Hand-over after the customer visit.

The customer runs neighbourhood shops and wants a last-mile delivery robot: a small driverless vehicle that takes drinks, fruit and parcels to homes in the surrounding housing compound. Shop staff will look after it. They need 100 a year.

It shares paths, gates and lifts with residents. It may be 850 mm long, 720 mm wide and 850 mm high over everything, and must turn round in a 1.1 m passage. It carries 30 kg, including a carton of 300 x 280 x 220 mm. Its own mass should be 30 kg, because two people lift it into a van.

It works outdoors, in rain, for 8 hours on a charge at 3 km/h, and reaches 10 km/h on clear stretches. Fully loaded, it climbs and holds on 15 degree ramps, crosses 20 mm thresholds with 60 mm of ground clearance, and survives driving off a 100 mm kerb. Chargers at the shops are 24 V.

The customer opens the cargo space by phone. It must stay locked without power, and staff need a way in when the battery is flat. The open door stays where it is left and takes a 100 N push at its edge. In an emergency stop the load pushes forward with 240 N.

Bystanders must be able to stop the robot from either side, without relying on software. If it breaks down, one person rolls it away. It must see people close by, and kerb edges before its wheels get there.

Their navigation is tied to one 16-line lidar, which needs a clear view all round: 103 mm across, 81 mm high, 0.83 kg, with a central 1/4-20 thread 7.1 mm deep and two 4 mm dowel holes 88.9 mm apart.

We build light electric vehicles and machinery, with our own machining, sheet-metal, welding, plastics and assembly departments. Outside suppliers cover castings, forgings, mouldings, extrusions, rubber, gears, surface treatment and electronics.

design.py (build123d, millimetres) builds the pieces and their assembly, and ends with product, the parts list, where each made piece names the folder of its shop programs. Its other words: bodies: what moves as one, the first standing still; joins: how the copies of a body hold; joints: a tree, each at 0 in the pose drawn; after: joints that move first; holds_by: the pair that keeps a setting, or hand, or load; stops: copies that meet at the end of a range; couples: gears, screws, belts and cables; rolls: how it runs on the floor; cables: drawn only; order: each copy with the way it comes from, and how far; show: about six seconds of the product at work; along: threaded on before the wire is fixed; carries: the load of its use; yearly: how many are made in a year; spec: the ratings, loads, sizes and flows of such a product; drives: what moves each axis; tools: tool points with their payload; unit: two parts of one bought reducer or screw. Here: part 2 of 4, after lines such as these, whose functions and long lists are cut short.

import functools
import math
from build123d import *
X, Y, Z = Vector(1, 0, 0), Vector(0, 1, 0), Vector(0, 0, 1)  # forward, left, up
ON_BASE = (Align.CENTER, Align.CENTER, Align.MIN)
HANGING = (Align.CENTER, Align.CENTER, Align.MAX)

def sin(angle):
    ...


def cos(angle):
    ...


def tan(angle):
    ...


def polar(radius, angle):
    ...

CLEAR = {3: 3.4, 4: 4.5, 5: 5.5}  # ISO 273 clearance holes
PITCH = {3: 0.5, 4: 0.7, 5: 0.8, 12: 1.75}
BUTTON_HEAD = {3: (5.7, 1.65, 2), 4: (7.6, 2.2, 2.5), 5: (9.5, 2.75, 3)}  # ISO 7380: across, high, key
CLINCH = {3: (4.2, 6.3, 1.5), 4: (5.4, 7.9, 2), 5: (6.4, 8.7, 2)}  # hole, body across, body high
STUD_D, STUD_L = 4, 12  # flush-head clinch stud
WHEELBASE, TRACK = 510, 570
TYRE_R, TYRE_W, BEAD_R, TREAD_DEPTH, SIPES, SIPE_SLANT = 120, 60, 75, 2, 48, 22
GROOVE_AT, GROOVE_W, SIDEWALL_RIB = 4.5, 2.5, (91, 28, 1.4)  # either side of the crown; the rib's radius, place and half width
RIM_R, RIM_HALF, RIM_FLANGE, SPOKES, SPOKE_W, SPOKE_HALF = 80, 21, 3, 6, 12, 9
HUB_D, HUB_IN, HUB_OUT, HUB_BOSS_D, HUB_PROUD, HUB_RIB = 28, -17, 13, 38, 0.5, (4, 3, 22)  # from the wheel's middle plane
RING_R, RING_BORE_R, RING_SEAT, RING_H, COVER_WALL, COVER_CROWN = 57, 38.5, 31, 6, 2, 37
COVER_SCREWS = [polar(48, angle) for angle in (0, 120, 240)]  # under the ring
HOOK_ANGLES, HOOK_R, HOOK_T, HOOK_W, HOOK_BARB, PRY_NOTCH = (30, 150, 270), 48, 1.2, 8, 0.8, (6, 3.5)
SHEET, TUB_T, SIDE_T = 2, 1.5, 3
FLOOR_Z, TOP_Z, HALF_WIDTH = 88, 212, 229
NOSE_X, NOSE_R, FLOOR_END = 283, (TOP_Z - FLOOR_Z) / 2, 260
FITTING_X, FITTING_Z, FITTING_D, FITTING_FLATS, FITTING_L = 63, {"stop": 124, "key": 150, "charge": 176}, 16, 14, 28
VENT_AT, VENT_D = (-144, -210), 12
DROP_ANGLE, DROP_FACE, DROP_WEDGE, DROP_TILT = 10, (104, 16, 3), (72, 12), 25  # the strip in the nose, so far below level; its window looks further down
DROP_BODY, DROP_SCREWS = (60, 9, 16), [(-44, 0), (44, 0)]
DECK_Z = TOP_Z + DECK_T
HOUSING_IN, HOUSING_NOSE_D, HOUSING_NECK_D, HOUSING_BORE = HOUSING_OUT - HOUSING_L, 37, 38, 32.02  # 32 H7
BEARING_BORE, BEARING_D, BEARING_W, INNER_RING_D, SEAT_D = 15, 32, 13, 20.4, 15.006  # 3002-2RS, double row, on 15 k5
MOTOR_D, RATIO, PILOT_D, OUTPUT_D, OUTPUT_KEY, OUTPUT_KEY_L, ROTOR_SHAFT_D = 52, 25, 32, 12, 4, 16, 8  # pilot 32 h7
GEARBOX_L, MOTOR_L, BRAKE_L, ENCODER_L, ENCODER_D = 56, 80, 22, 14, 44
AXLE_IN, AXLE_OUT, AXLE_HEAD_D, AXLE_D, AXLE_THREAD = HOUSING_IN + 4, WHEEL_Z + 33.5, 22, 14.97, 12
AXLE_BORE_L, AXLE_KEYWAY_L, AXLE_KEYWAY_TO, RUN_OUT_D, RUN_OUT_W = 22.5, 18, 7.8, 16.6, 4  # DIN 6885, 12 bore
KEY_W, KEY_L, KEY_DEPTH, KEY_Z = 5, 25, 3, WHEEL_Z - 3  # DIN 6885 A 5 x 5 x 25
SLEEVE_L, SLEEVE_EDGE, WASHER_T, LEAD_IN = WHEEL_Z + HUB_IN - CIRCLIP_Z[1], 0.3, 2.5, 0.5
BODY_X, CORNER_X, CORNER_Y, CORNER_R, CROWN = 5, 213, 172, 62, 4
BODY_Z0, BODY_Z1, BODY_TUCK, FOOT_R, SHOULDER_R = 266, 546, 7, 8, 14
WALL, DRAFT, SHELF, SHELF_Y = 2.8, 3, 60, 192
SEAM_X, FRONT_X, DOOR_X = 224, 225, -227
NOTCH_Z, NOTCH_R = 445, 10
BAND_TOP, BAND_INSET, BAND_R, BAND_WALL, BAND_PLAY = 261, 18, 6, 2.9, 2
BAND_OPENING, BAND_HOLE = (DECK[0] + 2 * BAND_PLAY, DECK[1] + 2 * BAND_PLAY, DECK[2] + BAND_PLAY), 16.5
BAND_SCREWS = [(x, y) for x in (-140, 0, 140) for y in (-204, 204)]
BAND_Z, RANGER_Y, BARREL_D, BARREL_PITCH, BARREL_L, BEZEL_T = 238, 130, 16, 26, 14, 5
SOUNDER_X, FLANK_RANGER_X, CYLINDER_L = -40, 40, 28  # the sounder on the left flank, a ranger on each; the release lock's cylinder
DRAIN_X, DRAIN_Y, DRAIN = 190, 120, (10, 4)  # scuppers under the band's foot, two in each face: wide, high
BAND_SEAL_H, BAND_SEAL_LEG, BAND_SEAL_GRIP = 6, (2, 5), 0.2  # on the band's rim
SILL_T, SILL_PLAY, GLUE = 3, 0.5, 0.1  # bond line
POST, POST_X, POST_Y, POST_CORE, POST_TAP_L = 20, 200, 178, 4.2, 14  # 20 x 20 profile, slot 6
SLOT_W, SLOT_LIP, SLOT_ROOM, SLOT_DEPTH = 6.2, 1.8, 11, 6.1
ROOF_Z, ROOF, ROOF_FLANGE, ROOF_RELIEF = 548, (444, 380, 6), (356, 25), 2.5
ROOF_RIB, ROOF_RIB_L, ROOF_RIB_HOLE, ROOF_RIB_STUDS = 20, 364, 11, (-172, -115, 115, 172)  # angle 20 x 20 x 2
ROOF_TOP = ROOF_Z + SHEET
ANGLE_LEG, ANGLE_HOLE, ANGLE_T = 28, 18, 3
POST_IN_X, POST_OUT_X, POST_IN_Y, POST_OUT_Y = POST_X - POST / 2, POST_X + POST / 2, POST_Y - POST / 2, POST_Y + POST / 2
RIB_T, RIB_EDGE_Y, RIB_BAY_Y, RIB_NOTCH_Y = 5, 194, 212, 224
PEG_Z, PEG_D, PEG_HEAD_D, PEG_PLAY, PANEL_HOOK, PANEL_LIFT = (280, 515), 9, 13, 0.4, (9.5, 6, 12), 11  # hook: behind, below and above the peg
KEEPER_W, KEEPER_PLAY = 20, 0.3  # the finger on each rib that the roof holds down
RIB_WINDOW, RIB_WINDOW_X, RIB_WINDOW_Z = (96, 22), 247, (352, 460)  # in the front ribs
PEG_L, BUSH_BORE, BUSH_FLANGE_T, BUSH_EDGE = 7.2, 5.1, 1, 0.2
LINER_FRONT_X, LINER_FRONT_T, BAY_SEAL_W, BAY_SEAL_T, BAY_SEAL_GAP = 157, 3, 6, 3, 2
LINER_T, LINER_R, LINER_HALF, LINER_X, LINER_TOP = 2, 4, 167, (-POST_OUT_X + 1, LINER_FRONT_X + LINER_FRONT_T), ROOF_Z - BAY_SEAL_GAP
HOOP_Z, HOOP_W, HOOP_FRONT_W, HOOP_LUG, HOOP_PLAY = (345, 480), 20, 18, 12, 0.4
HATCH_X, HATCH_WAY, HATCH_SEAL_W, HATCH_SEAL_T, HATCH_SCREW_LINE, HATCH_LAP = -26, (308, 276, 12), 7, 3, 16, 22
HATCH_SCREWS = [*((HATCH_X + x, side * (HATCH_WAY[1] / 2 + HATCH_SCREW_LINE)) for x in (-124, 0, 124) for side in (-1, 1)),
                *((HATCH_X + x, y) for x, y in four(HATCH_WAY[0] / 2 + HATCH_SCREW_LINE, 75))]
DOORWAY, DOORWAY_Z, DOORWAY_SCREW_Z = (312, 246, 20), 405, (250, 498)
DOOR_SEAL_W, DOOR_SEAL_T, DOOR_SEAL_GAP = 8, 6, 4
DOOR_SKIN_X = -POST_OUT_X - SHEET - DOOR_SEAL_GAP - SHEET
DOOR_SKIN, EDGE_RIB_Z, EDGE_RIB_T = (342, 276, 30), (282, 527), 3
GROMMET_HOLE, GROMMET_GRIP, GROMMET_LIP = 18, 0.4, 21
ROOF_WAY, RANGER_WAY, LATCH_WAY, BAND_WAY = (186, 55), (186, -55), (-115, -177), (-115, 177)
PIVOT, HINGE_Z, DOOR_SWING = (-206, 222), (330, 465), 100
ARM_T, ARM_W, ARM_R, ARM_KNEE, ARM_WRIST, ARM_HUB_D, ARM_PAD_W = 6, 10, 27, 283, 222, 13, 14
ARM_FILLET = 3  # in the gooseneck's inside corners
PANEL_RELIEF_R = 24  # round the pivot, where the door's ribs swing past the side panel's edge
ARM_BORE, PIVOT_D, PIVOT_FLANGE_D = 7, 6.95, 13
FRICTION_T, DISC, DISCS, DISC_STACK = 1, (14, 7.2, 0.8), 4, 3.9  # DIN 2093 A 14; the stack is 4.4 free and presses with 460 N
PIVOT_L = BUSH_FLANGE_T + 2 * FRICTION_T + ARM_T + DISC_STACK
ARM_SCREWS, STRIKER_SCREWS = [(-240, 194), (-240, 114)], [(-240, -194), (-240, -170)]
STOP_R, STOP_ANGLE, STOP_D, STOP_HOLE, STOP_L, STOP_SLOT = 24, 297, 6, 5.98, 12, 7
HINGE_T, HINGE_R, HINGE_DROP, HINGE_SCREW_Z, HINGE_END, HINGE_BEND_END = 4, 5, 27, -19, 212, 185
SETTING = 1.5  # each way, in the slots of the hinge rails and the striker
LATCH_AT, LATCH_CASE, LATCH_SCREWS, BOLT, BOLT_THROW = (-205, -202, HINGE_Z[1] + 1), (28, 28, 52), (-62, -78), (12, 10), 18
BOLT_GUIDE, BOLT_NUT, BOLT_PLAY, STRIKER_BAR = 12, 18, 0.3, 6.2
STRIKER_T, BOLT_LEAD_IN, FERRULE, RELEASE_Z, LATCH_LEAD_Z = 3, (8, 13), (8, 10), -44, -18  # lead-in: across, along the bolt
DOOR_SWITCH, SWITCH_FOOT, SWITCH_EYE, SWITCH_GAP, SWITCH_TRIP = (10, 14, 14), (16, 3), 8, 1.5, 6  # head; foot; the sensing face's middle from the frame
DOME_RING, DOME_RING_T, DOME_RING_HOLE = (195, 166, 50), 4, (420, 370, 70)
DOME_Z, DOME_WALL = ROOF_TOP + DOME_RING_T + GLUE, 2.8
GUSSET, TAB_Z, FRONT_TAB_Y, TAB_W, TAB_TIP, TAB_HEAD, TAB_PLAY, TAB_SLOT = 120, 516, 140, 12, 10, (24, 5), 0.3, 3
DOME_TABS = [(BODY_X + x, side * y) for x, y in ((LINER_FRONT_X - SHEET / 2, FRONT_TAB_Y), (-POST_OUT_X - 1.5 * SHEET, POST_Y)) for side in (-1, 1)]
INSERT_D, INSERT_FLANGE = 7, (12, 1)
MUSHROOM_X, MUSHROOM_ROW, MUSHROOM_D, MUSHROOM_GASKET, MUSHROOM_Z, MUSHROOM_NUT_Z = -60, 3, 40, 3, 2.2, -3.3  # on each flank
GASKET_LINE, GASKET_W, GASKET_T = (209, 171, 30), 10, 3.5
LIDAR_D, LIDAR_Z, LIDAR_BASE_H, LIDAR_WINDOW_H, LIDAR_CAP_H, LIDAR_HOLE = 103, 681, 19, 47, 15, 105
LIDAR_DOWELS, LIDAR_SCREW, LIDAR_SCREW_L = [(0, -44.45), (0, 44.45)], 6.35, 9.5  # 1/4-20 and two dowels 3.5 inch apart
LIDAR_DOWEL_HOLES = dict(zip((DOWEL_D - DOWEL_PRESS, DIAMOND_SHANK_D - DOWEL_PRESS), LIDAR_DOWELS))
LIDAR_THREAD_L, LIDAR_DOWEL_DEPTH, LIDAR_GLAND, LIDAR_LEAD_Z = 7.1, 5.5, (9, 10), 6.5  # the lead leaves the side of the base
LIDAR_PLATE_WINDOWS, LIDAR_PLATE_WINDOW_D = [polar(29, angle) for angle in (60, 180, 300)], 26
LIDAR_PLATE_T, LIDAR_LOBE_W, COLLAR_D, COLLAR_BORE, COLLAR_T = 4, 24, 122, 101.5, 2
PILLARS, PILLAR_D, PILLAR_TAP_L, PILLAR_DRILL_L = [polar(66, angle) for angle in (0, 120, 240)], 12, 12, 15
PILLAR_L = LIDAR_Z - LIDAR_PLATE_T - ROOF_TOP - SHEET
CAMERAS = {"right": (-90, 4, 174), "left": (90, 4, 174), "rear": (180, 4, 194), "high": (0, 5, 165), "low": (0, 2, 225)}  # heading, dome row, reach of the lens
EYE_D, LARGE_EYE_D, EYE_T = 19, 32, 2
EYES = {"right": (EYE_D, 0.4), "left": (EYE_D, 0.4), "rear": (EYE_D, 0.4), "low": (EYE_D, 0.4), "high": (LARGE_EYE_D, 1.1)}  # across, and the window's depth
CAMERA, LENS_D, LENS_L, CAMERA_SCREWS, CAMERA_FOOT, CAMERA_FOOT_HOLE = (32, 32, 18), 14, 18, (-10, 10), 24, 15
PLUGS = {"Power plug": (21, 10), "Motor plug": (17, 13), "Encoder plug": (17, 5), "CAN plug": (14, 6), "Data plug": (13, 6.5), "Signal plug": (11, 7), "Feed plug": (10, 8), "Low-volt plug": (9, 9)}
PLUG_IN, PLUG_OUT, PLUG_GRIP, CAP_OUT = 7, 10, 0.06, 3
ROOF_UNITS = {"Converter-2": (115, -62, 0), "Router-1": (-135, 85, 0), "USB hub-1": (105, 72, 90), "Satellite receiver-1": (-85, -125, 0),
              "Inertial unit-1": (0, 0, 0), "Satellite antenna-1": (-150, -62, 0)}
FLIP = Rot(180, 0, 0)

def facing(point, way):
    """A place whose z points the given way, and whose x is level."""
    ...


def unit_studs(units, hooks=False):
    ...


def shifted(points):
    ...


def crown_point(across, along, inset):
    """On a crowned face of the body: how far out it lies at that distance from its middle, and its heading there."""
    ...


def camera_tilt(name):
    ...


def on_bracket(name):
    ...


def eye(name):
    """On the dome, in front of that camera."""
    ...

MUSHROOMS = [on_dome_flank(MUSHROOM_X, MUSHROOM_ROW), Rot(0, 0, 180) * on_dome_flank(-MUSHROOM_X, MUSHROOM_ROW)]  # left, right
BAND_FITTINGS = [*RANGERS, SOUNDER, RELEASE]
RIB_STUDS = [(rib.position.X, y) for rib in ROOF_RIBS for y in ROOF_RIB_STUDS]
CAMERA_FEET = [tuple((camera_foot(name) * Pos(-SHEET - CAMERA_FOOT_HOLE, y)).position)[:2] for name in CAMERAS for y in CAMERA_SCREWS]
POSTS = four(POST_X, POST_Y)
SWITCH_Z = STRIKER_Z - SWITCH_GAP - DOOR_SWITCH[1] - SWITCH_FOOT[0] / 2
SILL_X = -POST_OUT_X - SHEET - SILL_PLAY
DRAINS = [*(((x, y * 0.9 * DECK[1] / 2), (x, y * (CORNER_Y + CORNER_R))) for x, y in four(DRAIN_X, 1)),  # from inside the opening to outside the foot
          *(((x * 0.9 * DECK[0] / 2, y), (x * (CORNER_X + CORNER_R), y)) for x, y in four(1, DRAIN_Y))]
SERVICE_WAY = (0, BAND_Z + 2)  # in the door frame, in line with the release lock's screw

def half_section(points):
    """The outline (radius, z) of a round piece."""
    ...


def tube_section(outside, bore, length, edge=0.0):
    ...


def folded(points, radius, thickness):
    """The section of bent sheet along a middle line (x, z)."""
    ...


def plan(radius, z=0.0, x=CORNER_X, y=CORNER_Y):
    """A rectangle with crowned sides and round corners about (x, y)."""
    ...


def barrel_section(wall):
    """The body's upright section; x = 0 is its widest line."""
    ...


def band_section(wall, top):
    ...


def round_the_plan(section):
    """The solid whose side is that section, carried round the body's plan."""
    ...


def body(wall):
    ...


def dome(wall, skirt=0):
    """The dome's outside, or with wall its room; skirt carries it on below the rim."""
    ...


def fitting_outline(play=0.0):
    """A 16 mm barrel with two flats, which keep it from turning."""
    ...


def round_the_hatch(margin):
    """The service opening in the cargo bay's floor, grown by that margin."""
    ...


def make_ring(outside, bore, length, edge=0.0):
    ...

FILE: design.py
def make_gearbox_output():
    """Keyed output shaft; the two planet stages of 5:1 are drawn as one with it"""
    end = AXLE_IN + AXLE_KEYWAY_L - HOUSING_IN + 1
    with BuildPart() as output:
        revolve(half_section([(0, end), (OUTPUT_D / 2 - LEAD_IN, end), (OUTPUT_D / 2, end - LEAD_IN), (OUTPUT_D / 2, -16.1), (20, -16.1), (20, -22), (0, -22)]), Axis.Z)
        for top in (-22, -39):
            with Locations((0, 0, top)), PolarLocations(13.7, 3):
                Cylinder(7.9, 13, align=HANGING)
        with Locations((0, 0, -35)):
            Cylinder(20, 4, align=HANGING)
        with Locations((OUTPUT_D / 2 - 0.5, 0, end - 2)):
            Box(OUTPUT_KEY, OUTPUT_KEY, OUTPUT_KEY_L, align=HANGING)
    return output.part


def make_motor_stator():
    shaft, r = ROTOR_SHAFT_D / 2 + 0.03, MOTOR_D / 2
    with BuildPart() as stator:
        revolve(half_section([(shaft, 0), (r, 0), (r, -MOTOR_L), (shaft, -MOTOR_L), (shaft, 7 - MOTOR_L), (13.5, 7 - MOTOR_L), (13.5, -7), (shaft, -7)]), Axis.Z)
    return stator.part


def make_motor_rotor():
    """Magnets, shaft and sun pinion."""
    shaft, tail = ROTOR_SHAFT_D / 2, 4 - MOTOR_L - BRAKE_L - ENCODER_L
    with BuildPart() as rotor:
        revolve(half_section([(0, 16), (5.5, 16), (5.5, 0.1), (shaft, 0.1), (shaft, -10), (13, -10), (13, 10 - MOTOR_L), (6, 10 - MOTOR_L), (6, 7.1 - MOTOR_L), (shaft, 7.1 - MOTOR_L), (shaft, tail), (0, tail)]), Axis.Z)
    return rotor.part


def make_brake():
    """Coil and spring plate; it grips its disc when the current is off."""
    r = MOTOR_D / 2
    with BuildPart() as brake:
        revolve(half_section([(r - 3, 0), (r, 0), (r, -BRAKE_L), (5, -BRAKE_L), (5, -4.4), (r - 3, -4.4)]), Axis.Z)
    return brake.part


def make_encoder():
    r = ENCODER_D / 2
    with BuildPart() as encoder:
        revolve(half_section([(r - 2, 0), (r, 0), (r, 1 - ENCODER_L), (r - 1, -ENCODER_L), (0, -ENCODER_L), (0, 2 - ENCODER_L), (r - 2, 2 - ENCODER_L)]), Axis.Z)
    return encoder.part


# ================================================================ Wheel

def tyre_section(inset):
    half, bead = TYRE_W / 2 - inset, RIM_HALF - inset
    with BuildSketch(Plane.XZ) as section:
        with BuildLine():
            heel, shoulder = BEAD_R - inset, (TYRE_R - 9 - 0.8 * inset, half - 6 + 0.4 * inset)
            for side in (1, -1):
                Line((heel, side * bead), (RIM_R, side * bead))
                ThreePointArc((RIM_R, side * bead), (97, side * half), (shoulder[0], side * shoulder[1]))
            ThreePointArc(shoulder, (TYRE_R - inset, 0), (shoulder[0], -shoulder[1]))
            Line((heel, bead), (heel, -bead))
        make_face()
    return section.sketch


def make_tyre():
    """Two grooves run round the crown, slanting sipes from them over each shoulder, and a rib round each sidewall."""
    floor = [(TYRE_R - TREAD_DEPTH, 4), (TYRE_R + 3, 4), (TYRE_R + 3, 34), (TYRE_R - 18, 34), (TYRE_R - 6, 18)]
    with BuildPart() as sipe:
        extrude(half_section(floor).rotate(Axis.X, SIPE_SLANT), 1.1, both=True)
    with BuildPart() as tyre:
        with BuildSketch(Plane.XZ):
            add(tyre_section(0))
            for side in (-1, 1):
                with Locations((TYRE_R, side * GROOVE_AT)):
                    Rectangle(2 * TREAD_DEPTH + 1, GROOVE_W, mode=Mode.SUBTRACT)
                with Locations((SIDEWALL_RIB[0], side * SIDEWALL_RIB[1])):
                    Circle(SIDEWALL_RIB[2])
        revolve(axis=Axis.Z)
        with PolarLocations(0, SIPES):
            add([sipe.part, sipe.part.mirror(Plane.XY).rotate(Axis.Z, 180 / SIPES)], mode=Mode.SUBTRACT)
        revolve(tyre_section(6), Axis.Z, mode=Mode.SUBTRACT)
    return tyre.part


def hub_blank():
    """Ribbed, so that the rim that is moulded round it can neither turn nor slide."""
    with BuildPart() as hub:
        with Locations((0, 0, (HUB_IN + HUB_OUT) / 2)):
            Cylinder(HUB_D / 2, HUB_OUT - HUB_IN)
            with PolarLocations(HUB_D / 2, SPOKES):
                Box(*HUB_RIB)
    return hub.part


def make_wheel_hub():
    """It takes the key and the nut's clamp, and stands proud of the plastic at both ends."""
    with BuildPart() as hub:
        add(hub_blank())
        Hole(BEARING_BORE / 2, TYRE_W)
        Box(BEARING_BORE / 2 + 2.3, KEY_W, TYRE_W, align=(Align.MIN, Align.CENTER, Align.CENTER), mode=Mode.SUBTRACT)
    return hub.part


def make_rim():
    """Six-spoke rim, moulded round its hub, with three M4 inserts and the valve."""
    outer, well = RIM_HALF + RIM_FLANGE, BEAD_R - 4
    with BuildPart() as rim:
        revolve(half_section([(well, -outer), (RIM_R, -outer), (RIM_R, -RIM_HALF), (BEAD_R, -RIM_HALF), (BEAD_R, RIM_HALF), (RIM_R, RIM_HALF), (RIM_R, outer), (well, outer)]), Axis.Z)
        with PolarLocations(well / 2 + 0.5, SPOKES):
            Box(well + 1, SPOKE_W, 2 * SPOKE_HALF)
        with Locations((0, 0, HUB_IN + HUB_PROUD)):
            Cylinder(HUB_BOSS_D / 2, HUB_OUT - HUB_IN - 2 * HUB_PROUD, align=ON_BASE)
        with Locations(*COVER_SCREWS):
            Cylinder(5, RING_SEAT - COVER_WALL, align=ON_BASE)
        with Locations(*[(x, y, RING_SEAT) for x, y in COVER_SCREWS]):
            Cylinder(2, 12, align=HANGING, mode=Mode.SUBTRACT)
        with Locations(Location((0, well + 1, -5), (125, 0, 0))):
            Cylinder(3, 20, align=ON_BASE)
        add(hub_blank(), mode=Mode.SUBTRACT)
    return rim.part


def make_hub_cover():
    """A domed disc with a channel for the ring and a cap over the wheel nut."""
    edge, outer, inner, w = RIM_HALF + RIM_FLANGE, RING_R + 0.3, RING_BORE_R - 0.3, COVER_WALL
    with BuildPart() as cover:
        with BuildSketch(Plane.XZ) as section:
            with BuildLine():
                RadiusArc((RIM_R, edge + 1), (outer, RING_SEAT + 2), -45)
                Polyline((outer, RING_SEAT + 2), (outer, RING_SEAT), (inner, RING_SEAT), (inner, RING_SEAT + 2))
                TangentArc((0, COVER_CROWN), (inner, RING_SEAT + 2), tangent=(1, 0))
                Line((0, COVER_CROWN), (0, COVER_CROWN - w))
                TangentArc((0, COVER_CROWN - w), (inner - w, RING_SEAT + 0.4), tangent=(1, 0))
                Polyline((inner - w, RING_SEAT + 0.4), (inner - w, RING_SEAT - w), (outer + w, RING_SEAT - w), (outer + w, RING_SEAT - 0.2))
                RadiusArc((RIM_R - 2.5, edge), (outer + w, RING_SEAT - 0.2), -45)
                Polyline((RIM_R - 2.5, edge), (RIM_R, edge), (RIM_R, edge + 1))
            make_face()
            fillet([v for v in section.vertices() if 0 < v.X < outer + w + 1 and v.Y > RING_SEAT - 1], w / 4)
        revolve(axis=Axis.Z)
        with Locations(*COVER_SCREWS):
            Hole(CLEAR[4] / 2, COVER_CROWN)
        for angle in HOOK_ANGLES:
            with Locations(Rot(0, 0, angle) * Pos(HOOK_R + 0.1, 0, RING_SEAT)):
                Box(HOOK_T + HOOK_BARB + 0.6, HOOK_W + 0.6, 3 * w, align=(Align.MAX, Align.CENTER, Align.CENTER), mode=Mode.SUBTRACT)
    return cover.part


def make_hub_ring():
    """Snaps into the cover's channel and hides its three screws; the barbs' 45 degree backs let it be prised off."""
    roof, catch, tip = RING_H - 1.5, 0.1 - COVER_WALL, -COVER_WALL - 3.5
    hook = [(HOOK_R - HOOK_T, roof), (HOOK_R - HOOK_T, tip), (HOOK_R - 0.4, tip), (HOOK_R + HOOK_BARB, catch - HOOK_BARB - 0.4), (HOOK_R + HOOK_BARB, catch - HOOK_BARB), (HOOK_R, catch), (HOOK_R, roof)]
    with BuildPart() as ring:
        revolve(tube_section(2 * RING_R, 2 * RING_BORE_R, RING_H), Axis.Z)
        fillet(ring.edges().filter_by(GeomType.CIRCLE).group_by(Axis.Z)[-1], 3.5)
        chamfer(ring.edges().filter_by(GeomType.CIRCLE).group_by(Axis.Z)[0], 0.4)
        revolve(tube_section(2 * RING_R - 5, 2 * RING_BORE_R + 5, roof), Axis.Z, mode=Mode.SUBTRACT)
        for angle in HOOK_ANGLES:
            extrude(half_section(hook).rotate(Axis.Z, angle), HOOK_W / 2, both=True)
        with Locations(Rot(0, 0, HOOK_ANGLES[0]) * Pos(RING_R, 0)):  # for a screwdriver
            Box(PRY_NOTCH[0], *PRY_NOTCH, align=ON_BASE, mode=Mode.SUBTRACT)
    return ring.part


# ================================================================ Body

def body_panel(trim):
    """The part of the body's skin that lies beyond a plane."""
    with BuildPart() as panel:
        add(body(0))
        add(body(WALL), mode=Mode.SUBTRACT)
        split(bisect_by=trim)
    return panel.part


def make_side_panel():
    with BuildPart() as panel:
        add(body_panel(Plane((0, SHELF_Y, 0), z_dir=Y)))
        Box(2 * SEAM_X, TRACK, ROOF_TOP, align=ON_BASE, mode=Mode.INTERSECT)
    return panel.part


def make_front_panel():
    return body_panel(Plane.YZ.offset(FRONT_X))


def make_door():
    with BuildPart() as door:
        add(body_panel(Plane((DOOR_X, 0, 0), z_dir=-X)))
        with Locations(facing((DOOR_X, -SHELF_Y, NOTCH_Z), -Y)):  # finger notch
            Cylinder(NOTCH_R, SHELF, align=ON_BASE, mode=Mode.SUBTRACT)
    return door.part


def make_band():
    with BuildPart() as band:
        add(round_the_plan(band_section(0, BAND_TOP)))
        add(round_the_plan(band_section(BAND_WALL, BAND_TOP + 1)), mode=Mode.SUBTRACT)
        with BuildSketch(Plane.XY.offset(TOP_Z)):
            RectangleRounded(*BAND_OPENING)
            with Locations(*BAND_SCREWS):
                Circle(CLEAR[4] / 2)
        extrude(amount=BAND_WALL, mode=Mode.SUBTRACT)
        with Locations(*BAND_FITTINGS):
            Cylinder(CLEAR[3] / 2, 4 * BAND_WALL, mode=Mode.SUBTRACT)
            with GridLocations(BARREL_PITCH, 0, 2, 1):
                Cylinder(BAND_HOLE / 2, 4 * BAND_WALL, mode=Mode.SUBTRACT)
        with BuildSketch(Plane.XY.offset(TOP_Z)):  # their sill is the cowl, 2.5 under the deck's top
            for start, end in DRAINS:
                SlotCenterPoint((Vector(start) + Vector(end)) / 2, end, DRAIN[0])
        extrude(amount=DRAIN[1], mode=Mode.SUBTRACT)
    return band.part


def make_band_seal():
    """Pushed on the band's rim. The side and front panels press its bulb by 1.6, so that their run-off goes down the band's outside."""
    leg, deep = BAND_SEAL_LEG
    outer = -BAND_INSET + (BAND_TOP - TOP_Z) * tan(DRAFT)
    inner, lean, crown = outer - BAND_WALL, deep * tan(DRAFT), BAND_TOP + BAND_SEAL_H
    spring = crown - BAND_WALL / 2 - leg
    path = plan(CORNER_R)
    with BuildPart() as seal:
        with BuildSketch(Plane.XZ.shift_origin((CORNER_X + crown_point(0, CORNER_Y, 0)[0], 0, 0))):
            with BuildLine():
                Polyline((inner - leg, spring), (inner - leg - lean, BAND_TOP - deep), (inner - lean + BAND_SEAL_GRIP, BAND_TOP - deep), (inner, BAND_TOP), (outer, BAND_TOP),
                         (outer - lean - BAND_SEAL_GRIP, BAND_TOP - deep), (outer + leg - lean, BAND_TOP - deep), (outer + leg, spring))
                ThreePointArc((outer + leg, spring), ((inner + outer) / 2, crown), (inner - leg, spring))
            make_face()
        sweep(path=path)
        split(bisect_by=Plane.YZ.offset(SILL_X + GLUE))
    return seal.part


def make_sill():
    """Closes the top of the band under the door."""
    radius = CORNER_R - BAND_INSET - BAND_WALL + (BAND_TOP - SILL_T - TOP_Z) * tan(DRAFT) - GLUE
    with BuildPart() as sill:
        with BuildSketch():
            add(Face(plan(radius)))
            split(bisect_by=Plane.YZ.offset(SILL_X), keep=Keep.BOTTOM)
        extrude(amount=SILL_T, dir=Z)
    return sill.part


def rib_outline(widest, edge, peg):
    """An upright rib that fills a panel's section from that edge outward, with two hooks that drop on an upright's pegs.
    Its finger stands under the roof's corner, so that the robot can be lifted by its side panels."""
    behind, below, above = PANEL_HOOK
    with BuildSketch() as outline:
        with Locations((widest, 0)):
            add(barrel_section(WALL + GLUE))
        split(bisect_by=Plane.YZ.offset(edge))
        with Locations(*[(peg - behind, z - below) for z in PEG_Z]):
            Rectangle(edge - peg + behind + 1, below + above, align=Align.MIN)
        with Locations((peg - behind, PEG_Z[1])):
            Rectangle(KEEPER_W, ROOF_Z - KEEPER_PLAY - PEG_Z[1], align=Align.MIN)
        with Locations(*[(peg, z - below - PEG_PLAY / 2) for z in PEG_Z]):
            SlotCenterToCenter(2 * below, PEG_D + PEG_PLAY, rotation=90, mode=Mode.SUBTRACT)
    return outline.sketch


def make_side_rib():
    """Its notches clear the hinge rails and the latch's leads while the panel is lifted off."""
    drop = PANEL_LIFT + 1 - HINGE_UNDER
    with BuildPart() as rib:
        with BuildSketch():
            add(rib_outline(CORNER_Y + crown_point(POST_IN_X, CORNER_X, 0)[0], RIB_EDGE_Y, POST_Y))
            with Locations((0, HINGE_Z[0] - drop)):
                Rectangle(RIB_BAY_Y, HINGE_Z[1] - HINGE_Z[0] + drop + ARM_T + 3, align=Align.MIN, mode=Mode.SUBTRACT)
            with Locations(*[(0, z - drop) for z in HINGE_Z]):
                Rectangle(RIB_NOTCH_Y, drop + 1, align=Align.MIN, mode=Mode.SUBTRACT)
        extrude(amount=RIB_T, dir=Z)
    return rib.part


def make_front_rib():
    with BuildPart() as rib:
        with BuildSketch():
            add(rib_outline(CORNER_X + crown_point(POST_IN_Y, CORNER_Y, 0)[0], FRONT_X, POST_X))
            with Locations(*[(RIB_WINDOW_X, z) for z in RIB_WINDOW_Z]):
                SlotOverall(*RIB_WINDOW, rotation=90, mode=Mode.SUBTRACT)
        extrude(amount=RIB_T, dir=Z)
    return rib.part


def bush_profile(d, flange, length):
    """From the flange's face to the far end."""
    return [(flange / 2 - BUSH_EDGE, 0), (flange / 2, BUSH_EDGE), (flange / 2, BUSH_FLANGE_T), (d / 2, BUSH_FLANGE_T), (d / 2, length - BUSH_EDGE), (d / 2 - BUSH_EDGE, length)]


def flanged_bush(d, flange, length):
    with BuildPart() as bush:
        revolve(half_section([(BUSH_BORE / 2, 0), *bush_profile(d, flange, length), (BUSH_BORE / 2, length)]), Axis.Z)
    return bush.part


def make_peg():
    return flanged_bush(PEG_D, PEG_HEAD_D, PEG_L)


def make_pivot_bush():
    """Its length sets the disc springs' squeeze; the two hinges hold the door with 1.8 N m."""
    return flanged_bush(PIVOT_D, PIVOT_FLANGE_D, PIVOT_L)


def make_disc_springs():
    """Stacked in series, and drawn as one at their fitted height"""
    outside, bore, thick = DISC
    high = DISC_STACK / DISCS
    with BuildPart() as stack:
        for k in range(DISCS):
            at_bore, at_rim = (k * high + rise for rise in ((high - thick, 0) if k % 2 else (0, high - thick)))
            land = [(bore / 2, at_bore), (bore / 2 + 0.4, at_bore), (outside / 2 - 0.4, at_rim), (outside / 2, at_rim)]
            revolve(half_section(land + [(r, z + thick) for r, z in land[::-1]]), Axis.Z)
    return stack.part


def door_section(top):
    """What lies between the door's shell and its inner skin, for a rib that reaches that height."""
    half = (BODY_Z1 - BODY_Z0) / 2
    tuck = BODY_TUCK * ((top - BODY_Z0 - half) / half) ** 2
    with BuildSketch() as section:
        add(Face(plan(CORNER_R - WALL - GLUE - tuck)))
        split(bisect_by=Plane.YZ.offset(DOOR_X), keep=Keep.BOTTOM)
        with Locations((DOOR_X - 1, 0)):
            Rectangle(DOOR_SKIN_X - DOOR_X + 1, DOOR_SKIN[0], align=(Align.MIN, Align.CENTER))
    return section.sketch


def make_door_rib():
    """A level rib in the door; hinge arm and striker are bolted under it."""
    with BuildPart() as plate:
        with BuildSketch():
            add(door_section(HINGE_Z[1] + ARM_T + RIB_T))
            with Locations(*ARM_SCREWS, *STRIKER_SCREWS):
                Circle(CLEAR[4] / 2, mode=Mode.SUBTRACT)
            with Locations((ARM_SCREWS[0][0] - 5, 0)):
                SlotOverall(190, 28, rotation=90, mode=Mode.SUBTRACT)
            with Locations(PIVOT):
                Circle(PANEL_RELIEF_R, mode=Mode.SUBTRACT)
        extrude(amount=RIB_T, dir=Z)
    return plate.part


def make_door_edge_rib():
    """Backs the skin behind the seal's top or bottom run."""
    with BuildPart() as plate:
        with BuildSketch():
            add(door_section(EDGE_RIB_Z[1] + EDGE_RIB_T))
            Rectangle(2 * TRACK, DOOR_SKIN[0], mode=Mode.INTERSECT)
            with Locations((ARM_SCREWS[0][0] - 5, 0)), GridLocations(0, 108, 1, 3):
                SlotOverall(98, 30, rotation=90, mode=Mode.SUBTRACT)
        extrude(amount=EDGE_RIB_T, dir=Z)
    return plate.part


def make_door_skin():
    with BuildPart() as skin:
        with BuildSketch():
            RectangleRounded(*DOOR_SKIN)
        extrude(amount=SHEET)
    return skin.part


def make_door_seal():
    """A D profile round the doorway that presses with 45 N in all; its hollow is left out"""
    half, margin = DOOR_SEAL_W / 2, 1 + DOOR_SEAL_W / 2
    spring, middle = DOOR_SEAL_T - half, DOORWAY[0] / 2 + margin
    line = RectangleRounded(DOORWAY[0] + 2 * margin, DOORWAY[1] + 2 * margin, DOORWAY[2] + margin).wire()
    with BuildPart() as seal:
        with BuildSketch(Plane.XZ):
            with BuildLine():
                Polyline((middle - half, spring), (middle - half, 0), (middle + half, 0), (middle + half, spring))
                ThreePointArc((middle + half, spring), (middle, DOOR_SEAL_T), (middle - half, spring))
            make_face()
        sweep(path=line)
    return seal.part


def make_door_frame():
    """Braces the rear uprights and is the face that the door's seal meets."""
    with BuildPart() as frame:
        with BuildSketch():
            with Locations((0, DECK_Z)):
                RectangleRounded(2 * POST_OUT_Y - 2, LINER_TOP - DECK_Z, 3, align=(Align.CENTER, Align.MIN))
            with Locations((0, DOORWAY_Z)):
                RectangleRounded(*DOORWAY, mode=Mode.SUBTRACT)
            with Locations(*[(y, z) for y in (-POST_Y, POST_Y) for z in (*DOORWAY_SCREW_Z, TAB_Z)], (-POST_Y, SWITCH_Z)):
                Circle(CLEAR[5] / 2, mode=Mode.SUBTRACT)
            with Locations(SERVICE_WAY):
                Circle(GROMMET_HOLE / 2, mode=Mode.SUBTRACT)
        extrude(amount=SHEET)
    return frame.part


STOP_AT = polar(STOP_R, STOP_ANGLE)
HINGE_BEND = (STOP_AT[0] + STOP_SLOT / 2, HINGE_BEND_END - PIVOT[0])  # from the pivot, along the rail
HINGE_FACE, HINGE_UNDER = POST_OUT_Y - PIVOT[1], -FRICTION_T - BUSH_FLANGE_T - HINGE_T
HINGE_ROOT = HINGE_FACE + HINGE_T + HINGE_R


def hinge_leg():
    """The rail's level flange: an ear round the pivot, whose finger the stop pin meets."""
    (start, end), play = HINGE_BEND, math.degrees((STOP_SLOT - STOP_D) / 2 / STOP_R)
    with BuildSketch() as leg:
        Polygon((end, HINGE_ROOT), (end, -12), (150, -12), (50, 0.5), (15, 0.5), (13, 5.5), (-5, 5.5), (-20, 3.2), (-27.5, 0), (-27.5, -6), (-16, -17), (0, -STOP_R), STOP_AT,
                (start, STOP_AT[1]), (start, HINGE_ROOT), align=None)
        SlotArc(Edge.make_circle(STOP_R, start_angle=STOP_ANGLE - DOOR_SWING + play, end_angle=STOP_ANGLE), STOP_SLOT, mode=Mode.SUBTRACT)
    return leg.sketch


def hinge_web():
    """The rail's upright flange, as (x, z); its slots set the door fore and aft."""
    with BuildSketch() as web:
        with Locations((-PIVOT[0], -HINGE_DROP)):
            Rectangle(2 * HINGE_END, HINGE_DROP + HINGE_UNDER - HINGE_R, align=(Align.CENTER, Align.MIN))
        with Locations(*[(x - PIVOT[0], HINGE_SCREW_Z) for x in (-POST_X, POST_X)]):
            SlotCenterToCenter(2 * SETTING, CLEAR[5], mode=Mode.SUBTRACT)
    return web.sketch


def make_hinge_rail():
    """Origin on the pivot, under the arm. It spans both left uprights, so that a push on the open door twists neither."""
    web, leg = HINGE_FACE + HINGE_T / 2, HINGE_UNDER + HINGE_T / 2
    with BuildPart() as rail:
        section = folded([(web, -HINGE_DROP), (web, leg), (HINGE_ROOT + 1, leg)], HINGE_R, HINGE_T)
        extrude(section.rotate(Axis.Z, 90).translate((HINGE_BEND[0], 0, 0)), HINGE_BEND[1] - HINGE_BEND[0], dir=X)
        extrude(hinge_leg().translate((0, 0, HINGE_UNDER)), HINGE_T, dir=Z)
        extrude(Plane.XZ.offset(-HINGE_FACE) * hinge_web(), HINGE_T, dir=Y)
        Hole(BUSH_BORE / 2, HINGE_DROP)
    return rail.part

def make_hinge_arm():
    """A gooseneck that carries the door round the side panel's edge."""
    first, second = (Vector(x - PIVOT[0], y - PIVOT[1]) for x, y in ARM_SCREWS)
    with BuildPart() as arm:
        with BuildSketch():
            SlotArc(Edge.make_circle(ARM_R, start_angle=ARM_WRIST, end_angle=ARM_KNEE), ARM_W)
            for a, b, width in ((Vector(), Vector(STOP_AT), ARM_HUB_D), (Vector(), Vector(polar(ARM_R - 1, ARM_KNEE)), ARM_W + 1),
                                (Vector(polar(ARM_R + 1, ARM_WRIST)), first, ARM_W + 1), (first, second, ARM_PAD_W)):
                SlotCenterPoint((a + b) / 2, b, width)
            offset(amount=ARM_FILLET)  # out and back, which rounds the inside corners
            offset(amount=-ARM_FILLET)
            Circle(ARM_BORE / 2, mode=Mode.SUBTRACT)
            with Locations(STOP_AT):
                Circle(STOP_HOLE / 2, mode=Mode.SUBTRACT)
            with Locations(first, second):
                Circle(CLEAR[4] / 2, mode=Mode.SUBTRACT)
        extrude(amount=ARM_T, dir=Z)
    return arm.part


def make_striker():
    """The latch's bolt rises through its window, and its finger covers the door switch. Its slots set the seal's squeeze, and move both alike."""
    (x, near), (_, far) = STRIKER_SCREWS
    catch, finger = LATCH_AT[0] + BOLT[0] / 2 + BOLT_PLAY, -POST_OUT_X - SHEET - SWITCH_EYE + SWITCH_TRIP
    with BuildPart() as striker:
        with BuildSketch() as outline:
            left, root, tip, edge, half = x - 8, x + 8, catch + STRIKER_BAR, LATCH_AT[1] - 11, DOOR_SWITCH[0] / 2
            Polygon((left, far + 7), (left, near - 7), (x + 10, edge), (tip, edge), (tip, edge + 22), (root, edge + 22),
                    (root, -POST_Y - half), (finger, -POST_Y - half), (finger, -POST_Y + half), (root, -POST_Y + half), (root, far + 7), align=None)
            fillet(outline.vertices(), 2)
            with Locations((catch, LATCH_AT[1])):
                RectangleRounded(BOLT[0] + 2, BOLT[1] + 4, 1, align=(Align.MAX, Align.CENTER), mode=Mode.SUBTRACT)
            with Locations(*STRIKER_SCREWS):
                SlotCenterToCenter(2 * SETTING, CLEAR[4], mode=Mode.SUBTRACT)
        extrude(amount=STRIKER_T, dir=Z)
    return striker.part


def make_latch_case():
    """Motor lock with a self-locking screw; origin where the bolt leaves it. Only the release lock's Bowden cable draws the bolt without power."""
    with BuildPart() as case:
        Box(*LATCH_CASE, align=HANGING)
        with Locations((0, LATCH_CASE[1] / 2, 0)):
            Box(LATCH_CASE[0], 3, 8 - LATCH_SCREWS[1], align=(Align.CENTER, Align.MAX, Align.MAX))
        with Locations(facing((LATCH_CASE[0] / 2, 0, RELEASE_Z), X)):
            Cylinder(FERRULE[0] / 2, FERRULE[1], align=ON_BASE)
        Box(BOLT[0] + 0.2, BOLT[1] + 0.2, BOLT_GUIDE, align=HANGING, mode=Mode.SUBTRACT)
        with Locations((0, 0, -BOLT_GUIDE)):
            Cylinder(8, BOLT_NUT + BOLT_THROW, align=HANGING, mode=Mode.SUBTRACT)
        with Locations(*[facing((-POST_X - LATCH_AT[0], 0, z), Y) for z in LATCH_SCREWS]):
            Hole(CLEAR[5] / 2, LATCH_CASE[1])
    return case.part


def make_latch_bolt():
    """It is thrown once the door switch closes. Its long bevel draws the door onto its seal: 28 N at the striker ask 45 N of the bolt."""
    half, (across, along) = BOLT[0] / 2, BOLT_LEAD_IN
    with BuildPart() as bolt:
        extrude(half_section([(-half, -BOLT_GUIDE), (half, -BOLT_GUIDE), (half, BOLT_THROW - along), (half - across, BOLT_THROW), (-half, BOLT_THROW)]), BOLT[1] / 2, both=True)
        with Locations((0, 0, -BOLT_GUIDE)):
            Cylinder(7.9, BOLT_NUT, align=HANGING)
    return bolt.part


def make_door_switch():
    """Inductive switch, screwed through the door frame; origin at that screw, y up. It trips as the striker's finger passes the middle of its face."""
    (width, high, deep), (foot, thick) = DOOR_SWITCH, SWITCH_FOOT
    with BuildPart() as switch:
        Box(width, foot, thick, align=ON_BASE)
        with Locations((0, foot / 2)):
            Box(width, high, deep, align=(Align.CENTER, Align.MIN, Align.MIN))
        with BuildSketch():
            SlotCenterToCenter(2 * SETTING, CLEAR[5], rotation=90)
        extrude(amount=thick, mode=Mode.SUBTRACT)
        with Locations(facing((0, foot / 2 + high, SWITCH_EYE), Y)):
            Hole(width / 2 - 1, 0.2)
    return switch.part


# ================================================================ Upper frame and cargo bay

def upright_outline():
    """The corners of a 20 x 20 profile with four slots."""
    face, floor = POST / 2, POST / 2 - SLOT_DEPTH
    half = [(face, SLOT_W / 2), (face - SLOT_LIP, SLOT_W / 2), (face - SLOT_LIP, SLOT_ROOM / 2), (SLOT_ROOM / 2 + 1.1, SLOT_ROOM / 2), (floor, floor - 1.1)]
    side = [(face, 1 - face), *((x, -y) for x, y in half), *half[::-1], (face, face - 1)]
    return [(x * cos(a) - y * sin(a), x * sin(a) + y * cos(a)) for a in (0, 90, 180, 270) for x, y in side]


def make_upright():
    with BuildPart() as upright:
        with BuildSketch():
            Polygon(*upright_outline(), align=None)
            Circle(POST_CORE / 2, mode=Mode.SUBTRACT)
        extrude(amount=ROOF_Z - DECK_Z)
        with Locations((0, 0, 0), (0, 0, ROOF_Z - DECK_Z)):  # M5
            Cylinder(2.5, 2 * POST_TAP_L, mode=Mode.SUBTRACT)
    return upright.part


def make_slot_nut():
    """z = 0 is the profile's face."""
    half = [(2.95, -0.4), (2.95, -SLOT_LIP), (5, -SLOT_LIP), (5, -3.4), (3.5, -4.9)]
    with BuildPart() as nut:
        extrude(half_section(half + [(-x, z) for x, z in half[::-1]]), 5, both=True)
        Hole(2.5)
    return nut.part


def make_corner_bracket():
    """Origin at the hole in its upright leg."""
    with BuildPart() as bracket:
        with BuildSketch(Plane.YZ):
            heel, toe = -ANGLE_HOLE, ANGLE_LEG - ANGLE_HOLE
            Polygon((heel, 0), (toe, 0), (toe, ANGLE_T), (heel + ANGLE_T, ANGLE_LEG), (heel, ANGLE_LEG), align=None)
        extrude(amount=POST / 2 - 0.5, both=True)
        with Locations((0, ANGLE_T - ANGLE_HOLE, ANGLE_T)):
            Box(POST - 6, ANGLE_LEG, ANGLE_LEG, align=(Align.CENTER, Align.MIN, Align.MIN), mode=Mode.SUBTRACT)
        with Locations(Pos(), facing((0, 0, ANGLE_HOLE), Y)):
            Hole(CLEAR[5] / 2, ANGLE_LEG)
    return bracket.part


def liner_openings():
    with BuildSketch() as openings:
        add(round_the_hatch(2 + HATCH_SEAL_W))
        with Locations(*HATCH_SCREWS):
            Circle(CLEAR[4] / 2)
    return openings.sketch.rotate(Axis.Z, 90)


def make_liner():
    """The cargo bay's sides and the rim round its hatch, bent hot from one sheet; x runs across the robot."""
    side, top = LINER_HALF - LINER_T / 2, LINER_TOP - DECK_Z
    with BuildPart() as liner:
        section = folded([(-side, top), (-side, LINER_T / 2), (side, LINER_T / 2), (side, top)], LINER_R, LINER_T)
        extrude(section.translate((0, LINER_X[0], 0)), LINER_X[1] - LINER_X[0], dir=Y)
        extrude(liner_openings(), LINER_T, mode=Mode.SUBTRACT)
    return liner.part


def make_liner_front():
    with BuildPart() as front:
        with BuildSketch() as outline:
            Rectangle(2 * (LINER_HALF - LINER_T - GLUE), LINER_TOP - DECK_Z - LINER_T, align=(Align.CENTER, Align.MIN))
            fillet(outline.vertices().group_by(Axis.Y)[0], LINER_R)
            with Locations(*[(y, TAB_Z - DECK_Z - LINER_T) for _, y in DOME_TABS[:2]]):
                Circle(INSERT_D / 2, mode=Mode.SUBTRACT)
        extrude(amount=LINER_FRONT_T)
    return front.part


def make_liner_hoop():
    """A level rib round the bay's three walls. It lies between the uprights, and takes the load's push to them when the robot brakes or turns."""
    end, side, front = POST_IN_X - HOOP_PLAY, LINER_HALF + GLUE, LINER_X[1] + GLUE
    lug = POST_IN_Y - HOOP_PLAY
    half = [(front, side), (-end, side), (-end, side + HOOP_W), (end, side + HOOP_W), (end, lug), (end + HOOP_LUG, lug), (end + HOOP_LUG, lug - HOOP_LUG), (front + HOOP_FRONT_W, lug - 3 * HOOP_LUG)]
    with BuildPart() as hoop:
        with BuildSketch():
            Polygon(*half, *[(x, -y) for x, y in half[::-1]], align=None)
        extrude(amount=RIB_T, dir=Z)
    return hoop.part


def make_bay_seal():
    """Foam under the roof, on the top edges of the door frame and the liner."""
    rear, front = -POST_OUT_X - (SHEET + BAY_SEAL_W) / 2, LINER_FRONT_X + TAB_PLAY + BAY_SEAL_W
    with BuildPart() as seal:
        with BuildSketch():
            with Locations(((rear + front) / 2, 0)):
                RectangleRounded(front - rear, 2 * POST_IN_Y, 2)
                RectangleRounded(front - rear - 2 * BAY_SEAL_W, 2 * (POST_IN_Y - BAY_SEAL_W), 2, mode=Mode.SUBTRACT)
        extrude(amount=BAY_SEAL_T)
    return seal.part


ROOF_ROOT = ROOF[1] / 2 - 2 * SHEET  # where the flanges' bends begin


def roof_outline():
    with BuildSketch() as outline:
        with Locations((BODY_X, 0)):
            RectangleRounded(*ROOF)
        with Locations(*[(BODY_X, side * ROOF[1] / 2) for side in (-1, 1)]):
            Rectangle(ROOF_FLANGE[0], 4 * SHEET, mode=Mode.SUBTRACT)
            with GridLocations(ROOF_FLANGE[0] + ROOF_RELIEF, 0, 2, 1):
                SlotOverall(4 * SHEET + 2 * ROOF_RELIEF, ROOF_RELIEF, rotation=90, mode=Mode.SUBTRACT)
        with Locations(*shifted(POSTS), *PILLARS):
            Circle(CLEAR[5] / 2, mode=Mode.SUBTRACT)
        with Locations(*unit_studs(ROOF_UNITS), *RIB_STUDS):
            Circle(STUD_D / 2, mode=Mode.SUBTRACT)
        with Locations(*CAMERA_FEET):
            Circle(CLEAR[3] / 2, mode=Mode.SUBTRACT)
        with Locations(*DOME_TABS):
            Rectangle(SHEET + 2 * TAB_PLAY, TAB_W + 2 * TAB_PLAY, mode=Mode.SUBTRACT)
        with Locations(*shifted([ROOF_WAY])):
            Circle(GROMMET_HOLE / 2, mode=Mode.SUBTRACT)
    return outline.sketch


def make_sensor_plate():
    """The cargo bay's roof; it carries the lidar, the cameras and the dome. Its sides are folded down as beams from upright to upright."""
    edge = ROOF[1] / 2 - SHEET / 2
    with BuildPart() as plate:
        extrude(roof_outline(), SHEET)
        flange = folded([(ROOF_ROOT - 1, SHEET / 2), (edge, SHEET / 2), (edge, SHEET - ROOF_FLANGE[1])], SHEET, SHEET)
        for heading in (-90, 90):
            extrude(flange.rotate(Axis.Z, heading).translate(X * BODY_X), ROOF_FLANGE[0] / 2, both=True)
    return plate.part


RIB_HOLES = [*((y, CLEAR[5]) for _, y in PILLARS), *((y, CLEAR[4]) for y in ROOF_RIB_STUDS)]


def make_roof_rib():
    """Stock angle from flange to flange of the roof; the lidar's pillars stand on it, which puts their first mode near 60 Hz."""
    with BuildPart() as rib:
        with BuildSketch(Plane.XZ):
            with Locations((ROOF_RIB_HOLE, 0)):
                Rectangle(ROOF_RIB, SHEET, align=(Align.MAX, Align.MIN))
                Rectangle(SHEET, ROOF_RIB, align=(Align.MAX, Align.MIN))
        extrude(amount=ROOF_RIB_L / 2, both=True)
        for y, d in RIB_HOLES:
            with Locations((0, y)):
                Hole(d / 2)
    return rib.part


def bracket_heel(tilt):
    """The corner of a camera bracket's middle line."""
    return SHEET / 2 * (tan(tilt) - 1 / cos(tilt)), SHEET / 2


def camera_bracket(name):
    tilt = camera_tilt(name)
    top = (on_bracket(name) * Pos(0, CAMERA[1] / 2, -SHEET / 2)).position
    with BuildPart() as bracket:
        extrude(folded([(-SHEET - CAMERA_FOOT, SHEET / 2), bracket_heel(tilt), (top.X, top.Z)], SHEET, SHEET), CAMERA[0] / 2, both=True)
        with Locations(*[(-SHEET - CAMERA_FOOT_HOLE, y) for y in CAMERA_SCREWS]):
            Hole(CLINCH[3][0] / 2, 2 * SHEET)
        with Locations(*[on_bracket(name) * Pos(x, 0) for x in CAMERA_SCREWS]):
            Hole(CLEAR[3] / 2, 2 * SHEET)
    return bracket.part


def make_side_camera_bracket():
    return camera_bracket("right")


def make_high_camera_bracket():
    return camera_bracket("high")


def make_low_camera_bracket():
    """It leans forward, and aims the kerb sensor at the pavement."""
    return camera_bracket("low")


def make_lidar_pillar():
    with BuildPart() as pillar:
        Cylinder(PILLAR_D / 2, PILLAR_L, align=ON_BASE)
        chamfer(pillar.edges().filter_by(GeomType.CIRCLE), LEAD_IN)
        with Locations(Pos(), Pos(0, 0, PILLAR_L) * FLIP):  # M5
            add(tapped_hole(5, PILLAR_TAP_L, PILLAR_DRILL_L), mode=Mode.SUBTRACT)
    return pillar.part


def tapped_hole(d, thread, deep):
    core = (d - PITCH[d]) / 2
    with BuildPart() as hole:
        revolve(half_section([(0, 0), (d / 2, 0), (d / 2, thread), (core, thread), (core, deep), (0, deep + core * tan(31))]), Axis.Z)
    return hole.part


def make_lidar_plate():
    with BuildPart() as plate:
        with BuildSketch():
            Circle(LIDAR_D / 2)
            for x, y in PILLARS:
                SlotCenterPoint((x / 2, y / 2), (x, y), LIDAR_LOBE_W)
            Circle(3.4, mode=Mode.SUBTRACT)
            with Locations(*PILLARS):
                Circle(CLEAR[5] / 2, mode=Mode.SUBTRACT)
            for d, place in LIDAR_DOWEL_HOLES.items():
                with Locations(place):
                    Circle(d / 2, mode=Mode.SUBTRACT)
            with Locations(*LIDAR_PLATE_WINDOWS):
                Circle(LIDAR_PLATE_WINDOW_D / 2, mode=Mode.SUBTRACT)
        extrude(amount=LIDAR_PLATE_T)
    return plate.part


def make_lidar_collar():
    """Rubber that is bonded under the dome's crown and stretched over the lidar's base, above its lead."""
    return make_ring(COLLAR_D, COLLAR_BORE, COLLAR_T)


# ================================================================ Dome and sensors

def make_dome():
    with BuildPart() as shell:
        add(dome(0))
        add(dome(DOME_WALL), mode=Mode.SUBTRACT)
        with Locations((0, 0, LIDAR_Z)):
            Cylinder(LIDAR_HOLE / 2, LIDAR_WINDOW_H, align=ON_BASE, mode=Mode.SUBTRACT)
        for name, (d, _) in EYES.items():
            with Locations(eye(name)):
                Cylinder(d / 2, 4 * DOME_WALL, mode=Mode.SUBTRACT)
        with Locations(*MUSHROOMS):
            Cylinder(BAND_HOLE / 2, 4 * DOME_WALL, mode=Mode.SUBTRACT)
    return shell.part


def make_dome_ring():
    """The dome is bonded on it; its edge is the thin rim above the body."""
    x, y, radius = DOME_RING
    with BuildPart() as ring:
        with BuildSketch():
            add(Face(plan(radius, 0, x, y)))
            RectangleRounded(*DOME_RING_HOLE, mode=Mode.SUBTRACT)
            with Locations((CAMERAS["low"][2] - 18, 0)):  # lets the kerb sensor's lens and case pass
                SlotOverall(48, LENS_D + 10, mode=Mode.SUBTRACT)
                RectangleRounded(20, CAMERA[0] + 8, 3, mode=Mode.SUBTRACT)
            front, side = DOME_RING_HOLE[0] / 2, DOME_RING_HOLE[1] / 2
            for way in (-1, 1):
                Polygon(*[(front, way * (side - GUSSET)), (front, way * side), (front - GUSSET, way * side)][::way], align=None)
            with Locations(*DOME_TABS):
                Rectangle(TAB_SLOT, TAB_W + 2 * GLUE, mode=Mode.SUBTRACT)
            with Locations(*shifted(POSTS)):
                Circle(BUTTON_HEAD[5][0] / 2 + 1.25, mode=Mode.SUBTRACT)
        extrude(amount=DOME_RING_T, dir=Z)
    return ring.part


def make_dome_tab():
    """Its head is bonded on the ring. Its tip finds a slot in the roof, and a level screw holds it from the open door; origin at that screw."""
    half, neck, (width, high) = TAB_W / 2, ROOF_TOP + DOME_RING_T - TAB_Z, TAB_HEAD
    with BuildPart() as tab:
        with BuildSketch():
            Polygon((half / 2, -TAB_TIP), (half, -TAB_TIP / 3), (half, neck + high), (half - width, neck + high), (half - width, neck), (-half, neck), (-half, -TAB_TIP / 3), (-half / 2, -TAB_TIP), align=None)
            Circle(CLEAR[5] / 2, mode=Mode.SUBTRACT)
        extrude(amount=SHEET)
    return tab.part


def make_dome_gasket():
    """Soft foam under the ring against dust and rattle; rain runs off the ring's overhang and down the panels' sloping tops."""
    x, y, radius = GASKET_LINE
    with BuildPart() as gasket:
        with BuildSketch():
            add(Face(plan(radius + GASKET_W / 2, 0, x, y)))
            add(Face(plan(radius - GASKET_W / 2, 0, x, y)), mode=Mode.SUBTRACT)
            split(bisect_by=Plane.YZ.offset(BODY_X - SEAM_X + 4))
        extrude(amount=GASKET_T, dir=Z)
    return gasket.part


def make_camera_window(d=EYE_D):
    with BuildPart() as window:
        Cylinder(d / 2 - GLUE, EYE_T, align=ON_BASE)
    return window.part


def make_large_window():
    return make_camera_window(LARGE_EYE_D)


def make_camera(lens=LENS_D):
    """Cased USB camera with an M12 lens; the kerb sensor has the same case."""
    with BuildPart() as camera:
        Box(*CAMERA, align=ON_BASE)
        fillet(camera.edges().filter_by(Axis.Z), 3)
        Cylinder(lens / 2, CAMERA[2] + LENS_L, align=ON_BASE)
        with Locations(*[(x, 0) for x in CAMERA_SCREWS]):
            Hole(1.5, 6)
    return camera.part


def make_drop_sensor(curved=True):
    """Three time-of-flight heads behind a window that leans down. Its gasket is drawn as one with it, squeezed to the nose's curve, or flat for the tail"""
    (length, high, thick), (window, half) = DROP_FACE, (DROP_WEDGE[0], DROP_WEDGE[1] / 2)
    with BuildPart() as sensor:
        with BuildSketch(Plane.XY.offset(thick)):
            SlotOverall(length, high)
        extrude(amount=-thick - 1 if curved else -thick)
        if curved:
            with Locations((0, 0, -NOSE_R)):
                Cylinder(NOSE_R, 2 * length, rotation=(0, 90, 0), mode=Mode.SUBTRACT)
        with BuildSketch(Plane.YZ):
            Polygon((-half, thick), (half, thick), (half, thick + 2 * half * tan(DROP_TILT)), align=None)
        extrude(amount=window / 2, both=True)
        with Locations(Location((0, 0, thick + half * tan(DROP_TILT)), (DROP_TILT, 0, 0))), GridLocations(window / 3, 0, 3, 1):
            Hole(half - 1.5, 0.4)
        with BuildSketch():
            SlotOverall(*DROP_BODY[:2])
        extrude(amount=-DROP_BODY[2])
        with Locations(*DROP_SCREWS):
            Hole(CLEAR[3] / 2, 2 * thick)
    return sensor.part


def make_lidar_base():
    with BuildPart() as base:
        Cylinder(LIDAR_D / 2, LIDAR_BASE_H, align=ON_BASE)
        Cylinder(10, LIDAR_BASE_H + LIDAR_WINDOW_H, align=ON_BASE)  # spindle
        with Locations(facing((0, 0, LIDAR_LEAD_Z), -X)):
            Cylinder(LIDAR_GLAND[0] / 2, LIDAR_D / 2 + LIDAR_GLAND[1], align=ON_BASE)
        Hole(LIDAR_SCREW / 2, LIDAR_THREAD_L)
        with Locations(*LIDAR_DOWELS):
            Hole(2.03, LIDAR_DOWEL_DEPTH)
    return base.part


def make_lidar_head():
    """The turning optics."""
    with BuildPart() as head:
        revolve(tube_section(LIDAR_D - 14, 20.1, LIDAR_WINDOW_H - 0.2), Axis.Z)
        with Locations(*[facing((LIDAR_D / 2 - 15, y, LIDAR_WINDOW_H / 2), X) for y in (-15, 15)]):
            Cylinder(12, 20, align=ON_BASE, mode=Mode.SUBTRACT)
    return head.part


def make_lidar_cap():
    with BuildPart() as cap:
        Cylinder(LIDAR_D / 2, LIDAR_CAP_H, align=ON_BASE)
        fillet(cap.edges().group_by(Axis.Z)[-1], 2.5)
    return cap.part


RANGER_FACE, SOUNDER_FACE, RELEASE_FACE = SlotOverall(52, 26), RectangleRounded(72, 28, 4), RectangleRounded(52, 28, 3)


def band_fitting(outline):
    with BuildPart() as fitting:
        extrude(outline, BEZEL_T)
        fillet(fitting.edges().group_by(Axis.Z)[-1], 1.5)
        with GridLocations(BARREL_PITCH, 0, 2, 1):
            Cylinder(BARREL_D / 2, BARREL_L, align=HANGING)
        Hole(1.5, BEZEL_T - 1)
    return fitting.part


def make_ranger():
    with BuildPart() as ranger:
        add(band_fitting(RANGER_FACE))
        with Locations((0, 0, BEZEL_T)), GridLocations(BARREL_PITCH, 0, 2, 1):
            Hole(BARREL_D / 2 - 1, 2)
    return ranger.part


def make_sounder():
    with BuildPart() as sounder:
        add(band_fitting(SOUNDER_FACE))
        with Locations((-18, 0, BEZEL_T), (18, 0, BEZEL_T)), GridLocations(0, 6, 1, 3):
            Box(24, 3, 4, mode=Mode.SUBTRACT)
    return sounder.part


def make_release_lock():
    """A key cylinder whose cam pulls the latch's Bowden cable."""
    with BuildPart() as lock:
        add(band_fitting(RELEASE_FACE))
        with Locations((-BARREL_PITCH / 2, 0)):
            Cylinder(BARREL_D / 2, CYLINDER_L, align=HANGING)
        with Locations((-BARREL_PITCH / 2, 0, BEZEL_T)):
            Hole(6.5, 1)
            Box(2.5, 9, 20, mode=Mode.SUBTRACT)
    return lock.part


def flank_fitting(bezel, high):
    """A panel part with an M16 x 1 barrel; z = 0 is the flank."""
    with BuildPart() as fitting:
        Cylinder(bezel / 2, high, align=ON_BASE)
        chamfer(fitting.edges().group_by(Axis.Z)[-1], 1)
        extrude(fitting_outline(), -FITTING_L)
    return fitting.part


def make_stop_button():
    with BuildPart() as button:
        add(flank_fitting(22, 3))
        Cylinder(8, 6, align=ON_BASE)
        fillet(button.edges().group_by(Axis.Z)[-1], 2)
    return button.part


def make_dome_stop():
    """A mushroom for the palm."""
    with BuildPart() as button:
        add(flank_fitting(26, 6))
        Cylinder(7, 12, align=ON_BASE)
        with Locations((0, 0, 12)):
            Cylinder(MUSHROOM_D / 2, 9, align=ON_BASE)
        fillet(button.edges().group_by(Axis.Z)[-1], 6)
    return button.part


def make_key_switch():
    with BuildPart() as switch:
        add(flank_fitting(22, 4))
        with Locations((0, 0, 4)):
            Hole(6.5, 1.5)
            Box(9, 2.5, 20, mode=Mode.SUBTRACT)
    return switch.part


def make_charge_socket():
    with BuildPart() as socket:
        add(flank_fitting(20, 4))
        with Locations((0, 0, 4)):
            Hole(6.5, 10)
        with Locations((0, 0, -6)), PolarLocations(3.2, 3):
            Cylinder(1, 7, align=ON_BASE)
    return socket.part


def make_vent():
    with BuildPart() as vent:
        Cylinder(8.5, 10, align=ON_BASE)
        fillet(vent.edges().group_by(Axis.Z)[-1], 3)
        Cylinder(VENT_D / 2, 10, align=HANGING)
    return vent.part


# ================================================================ Bought electrical units

def plug_outline(size, grip=0.0):
    """Two corners are cut off, so that it goes in one way round."""
    with BuildSketch() as outline:
        Rectangle(*(side + grip for side in PLUGS[size]))
        chamfer(outline.vertices().group_by(Axis.X)[-1], 2)
    return outline.sketch


def make_plug(size, out=PLUG_OUT):
    with BuildPart() as plug:
        extrude(plug_outline(size, PLUG_GRIP), -PLUG_IN)
        Box(PLUGS[size][0] + 1, PLUGS[size][1] + 1, out, align=ON_BASE)
    return plug.part
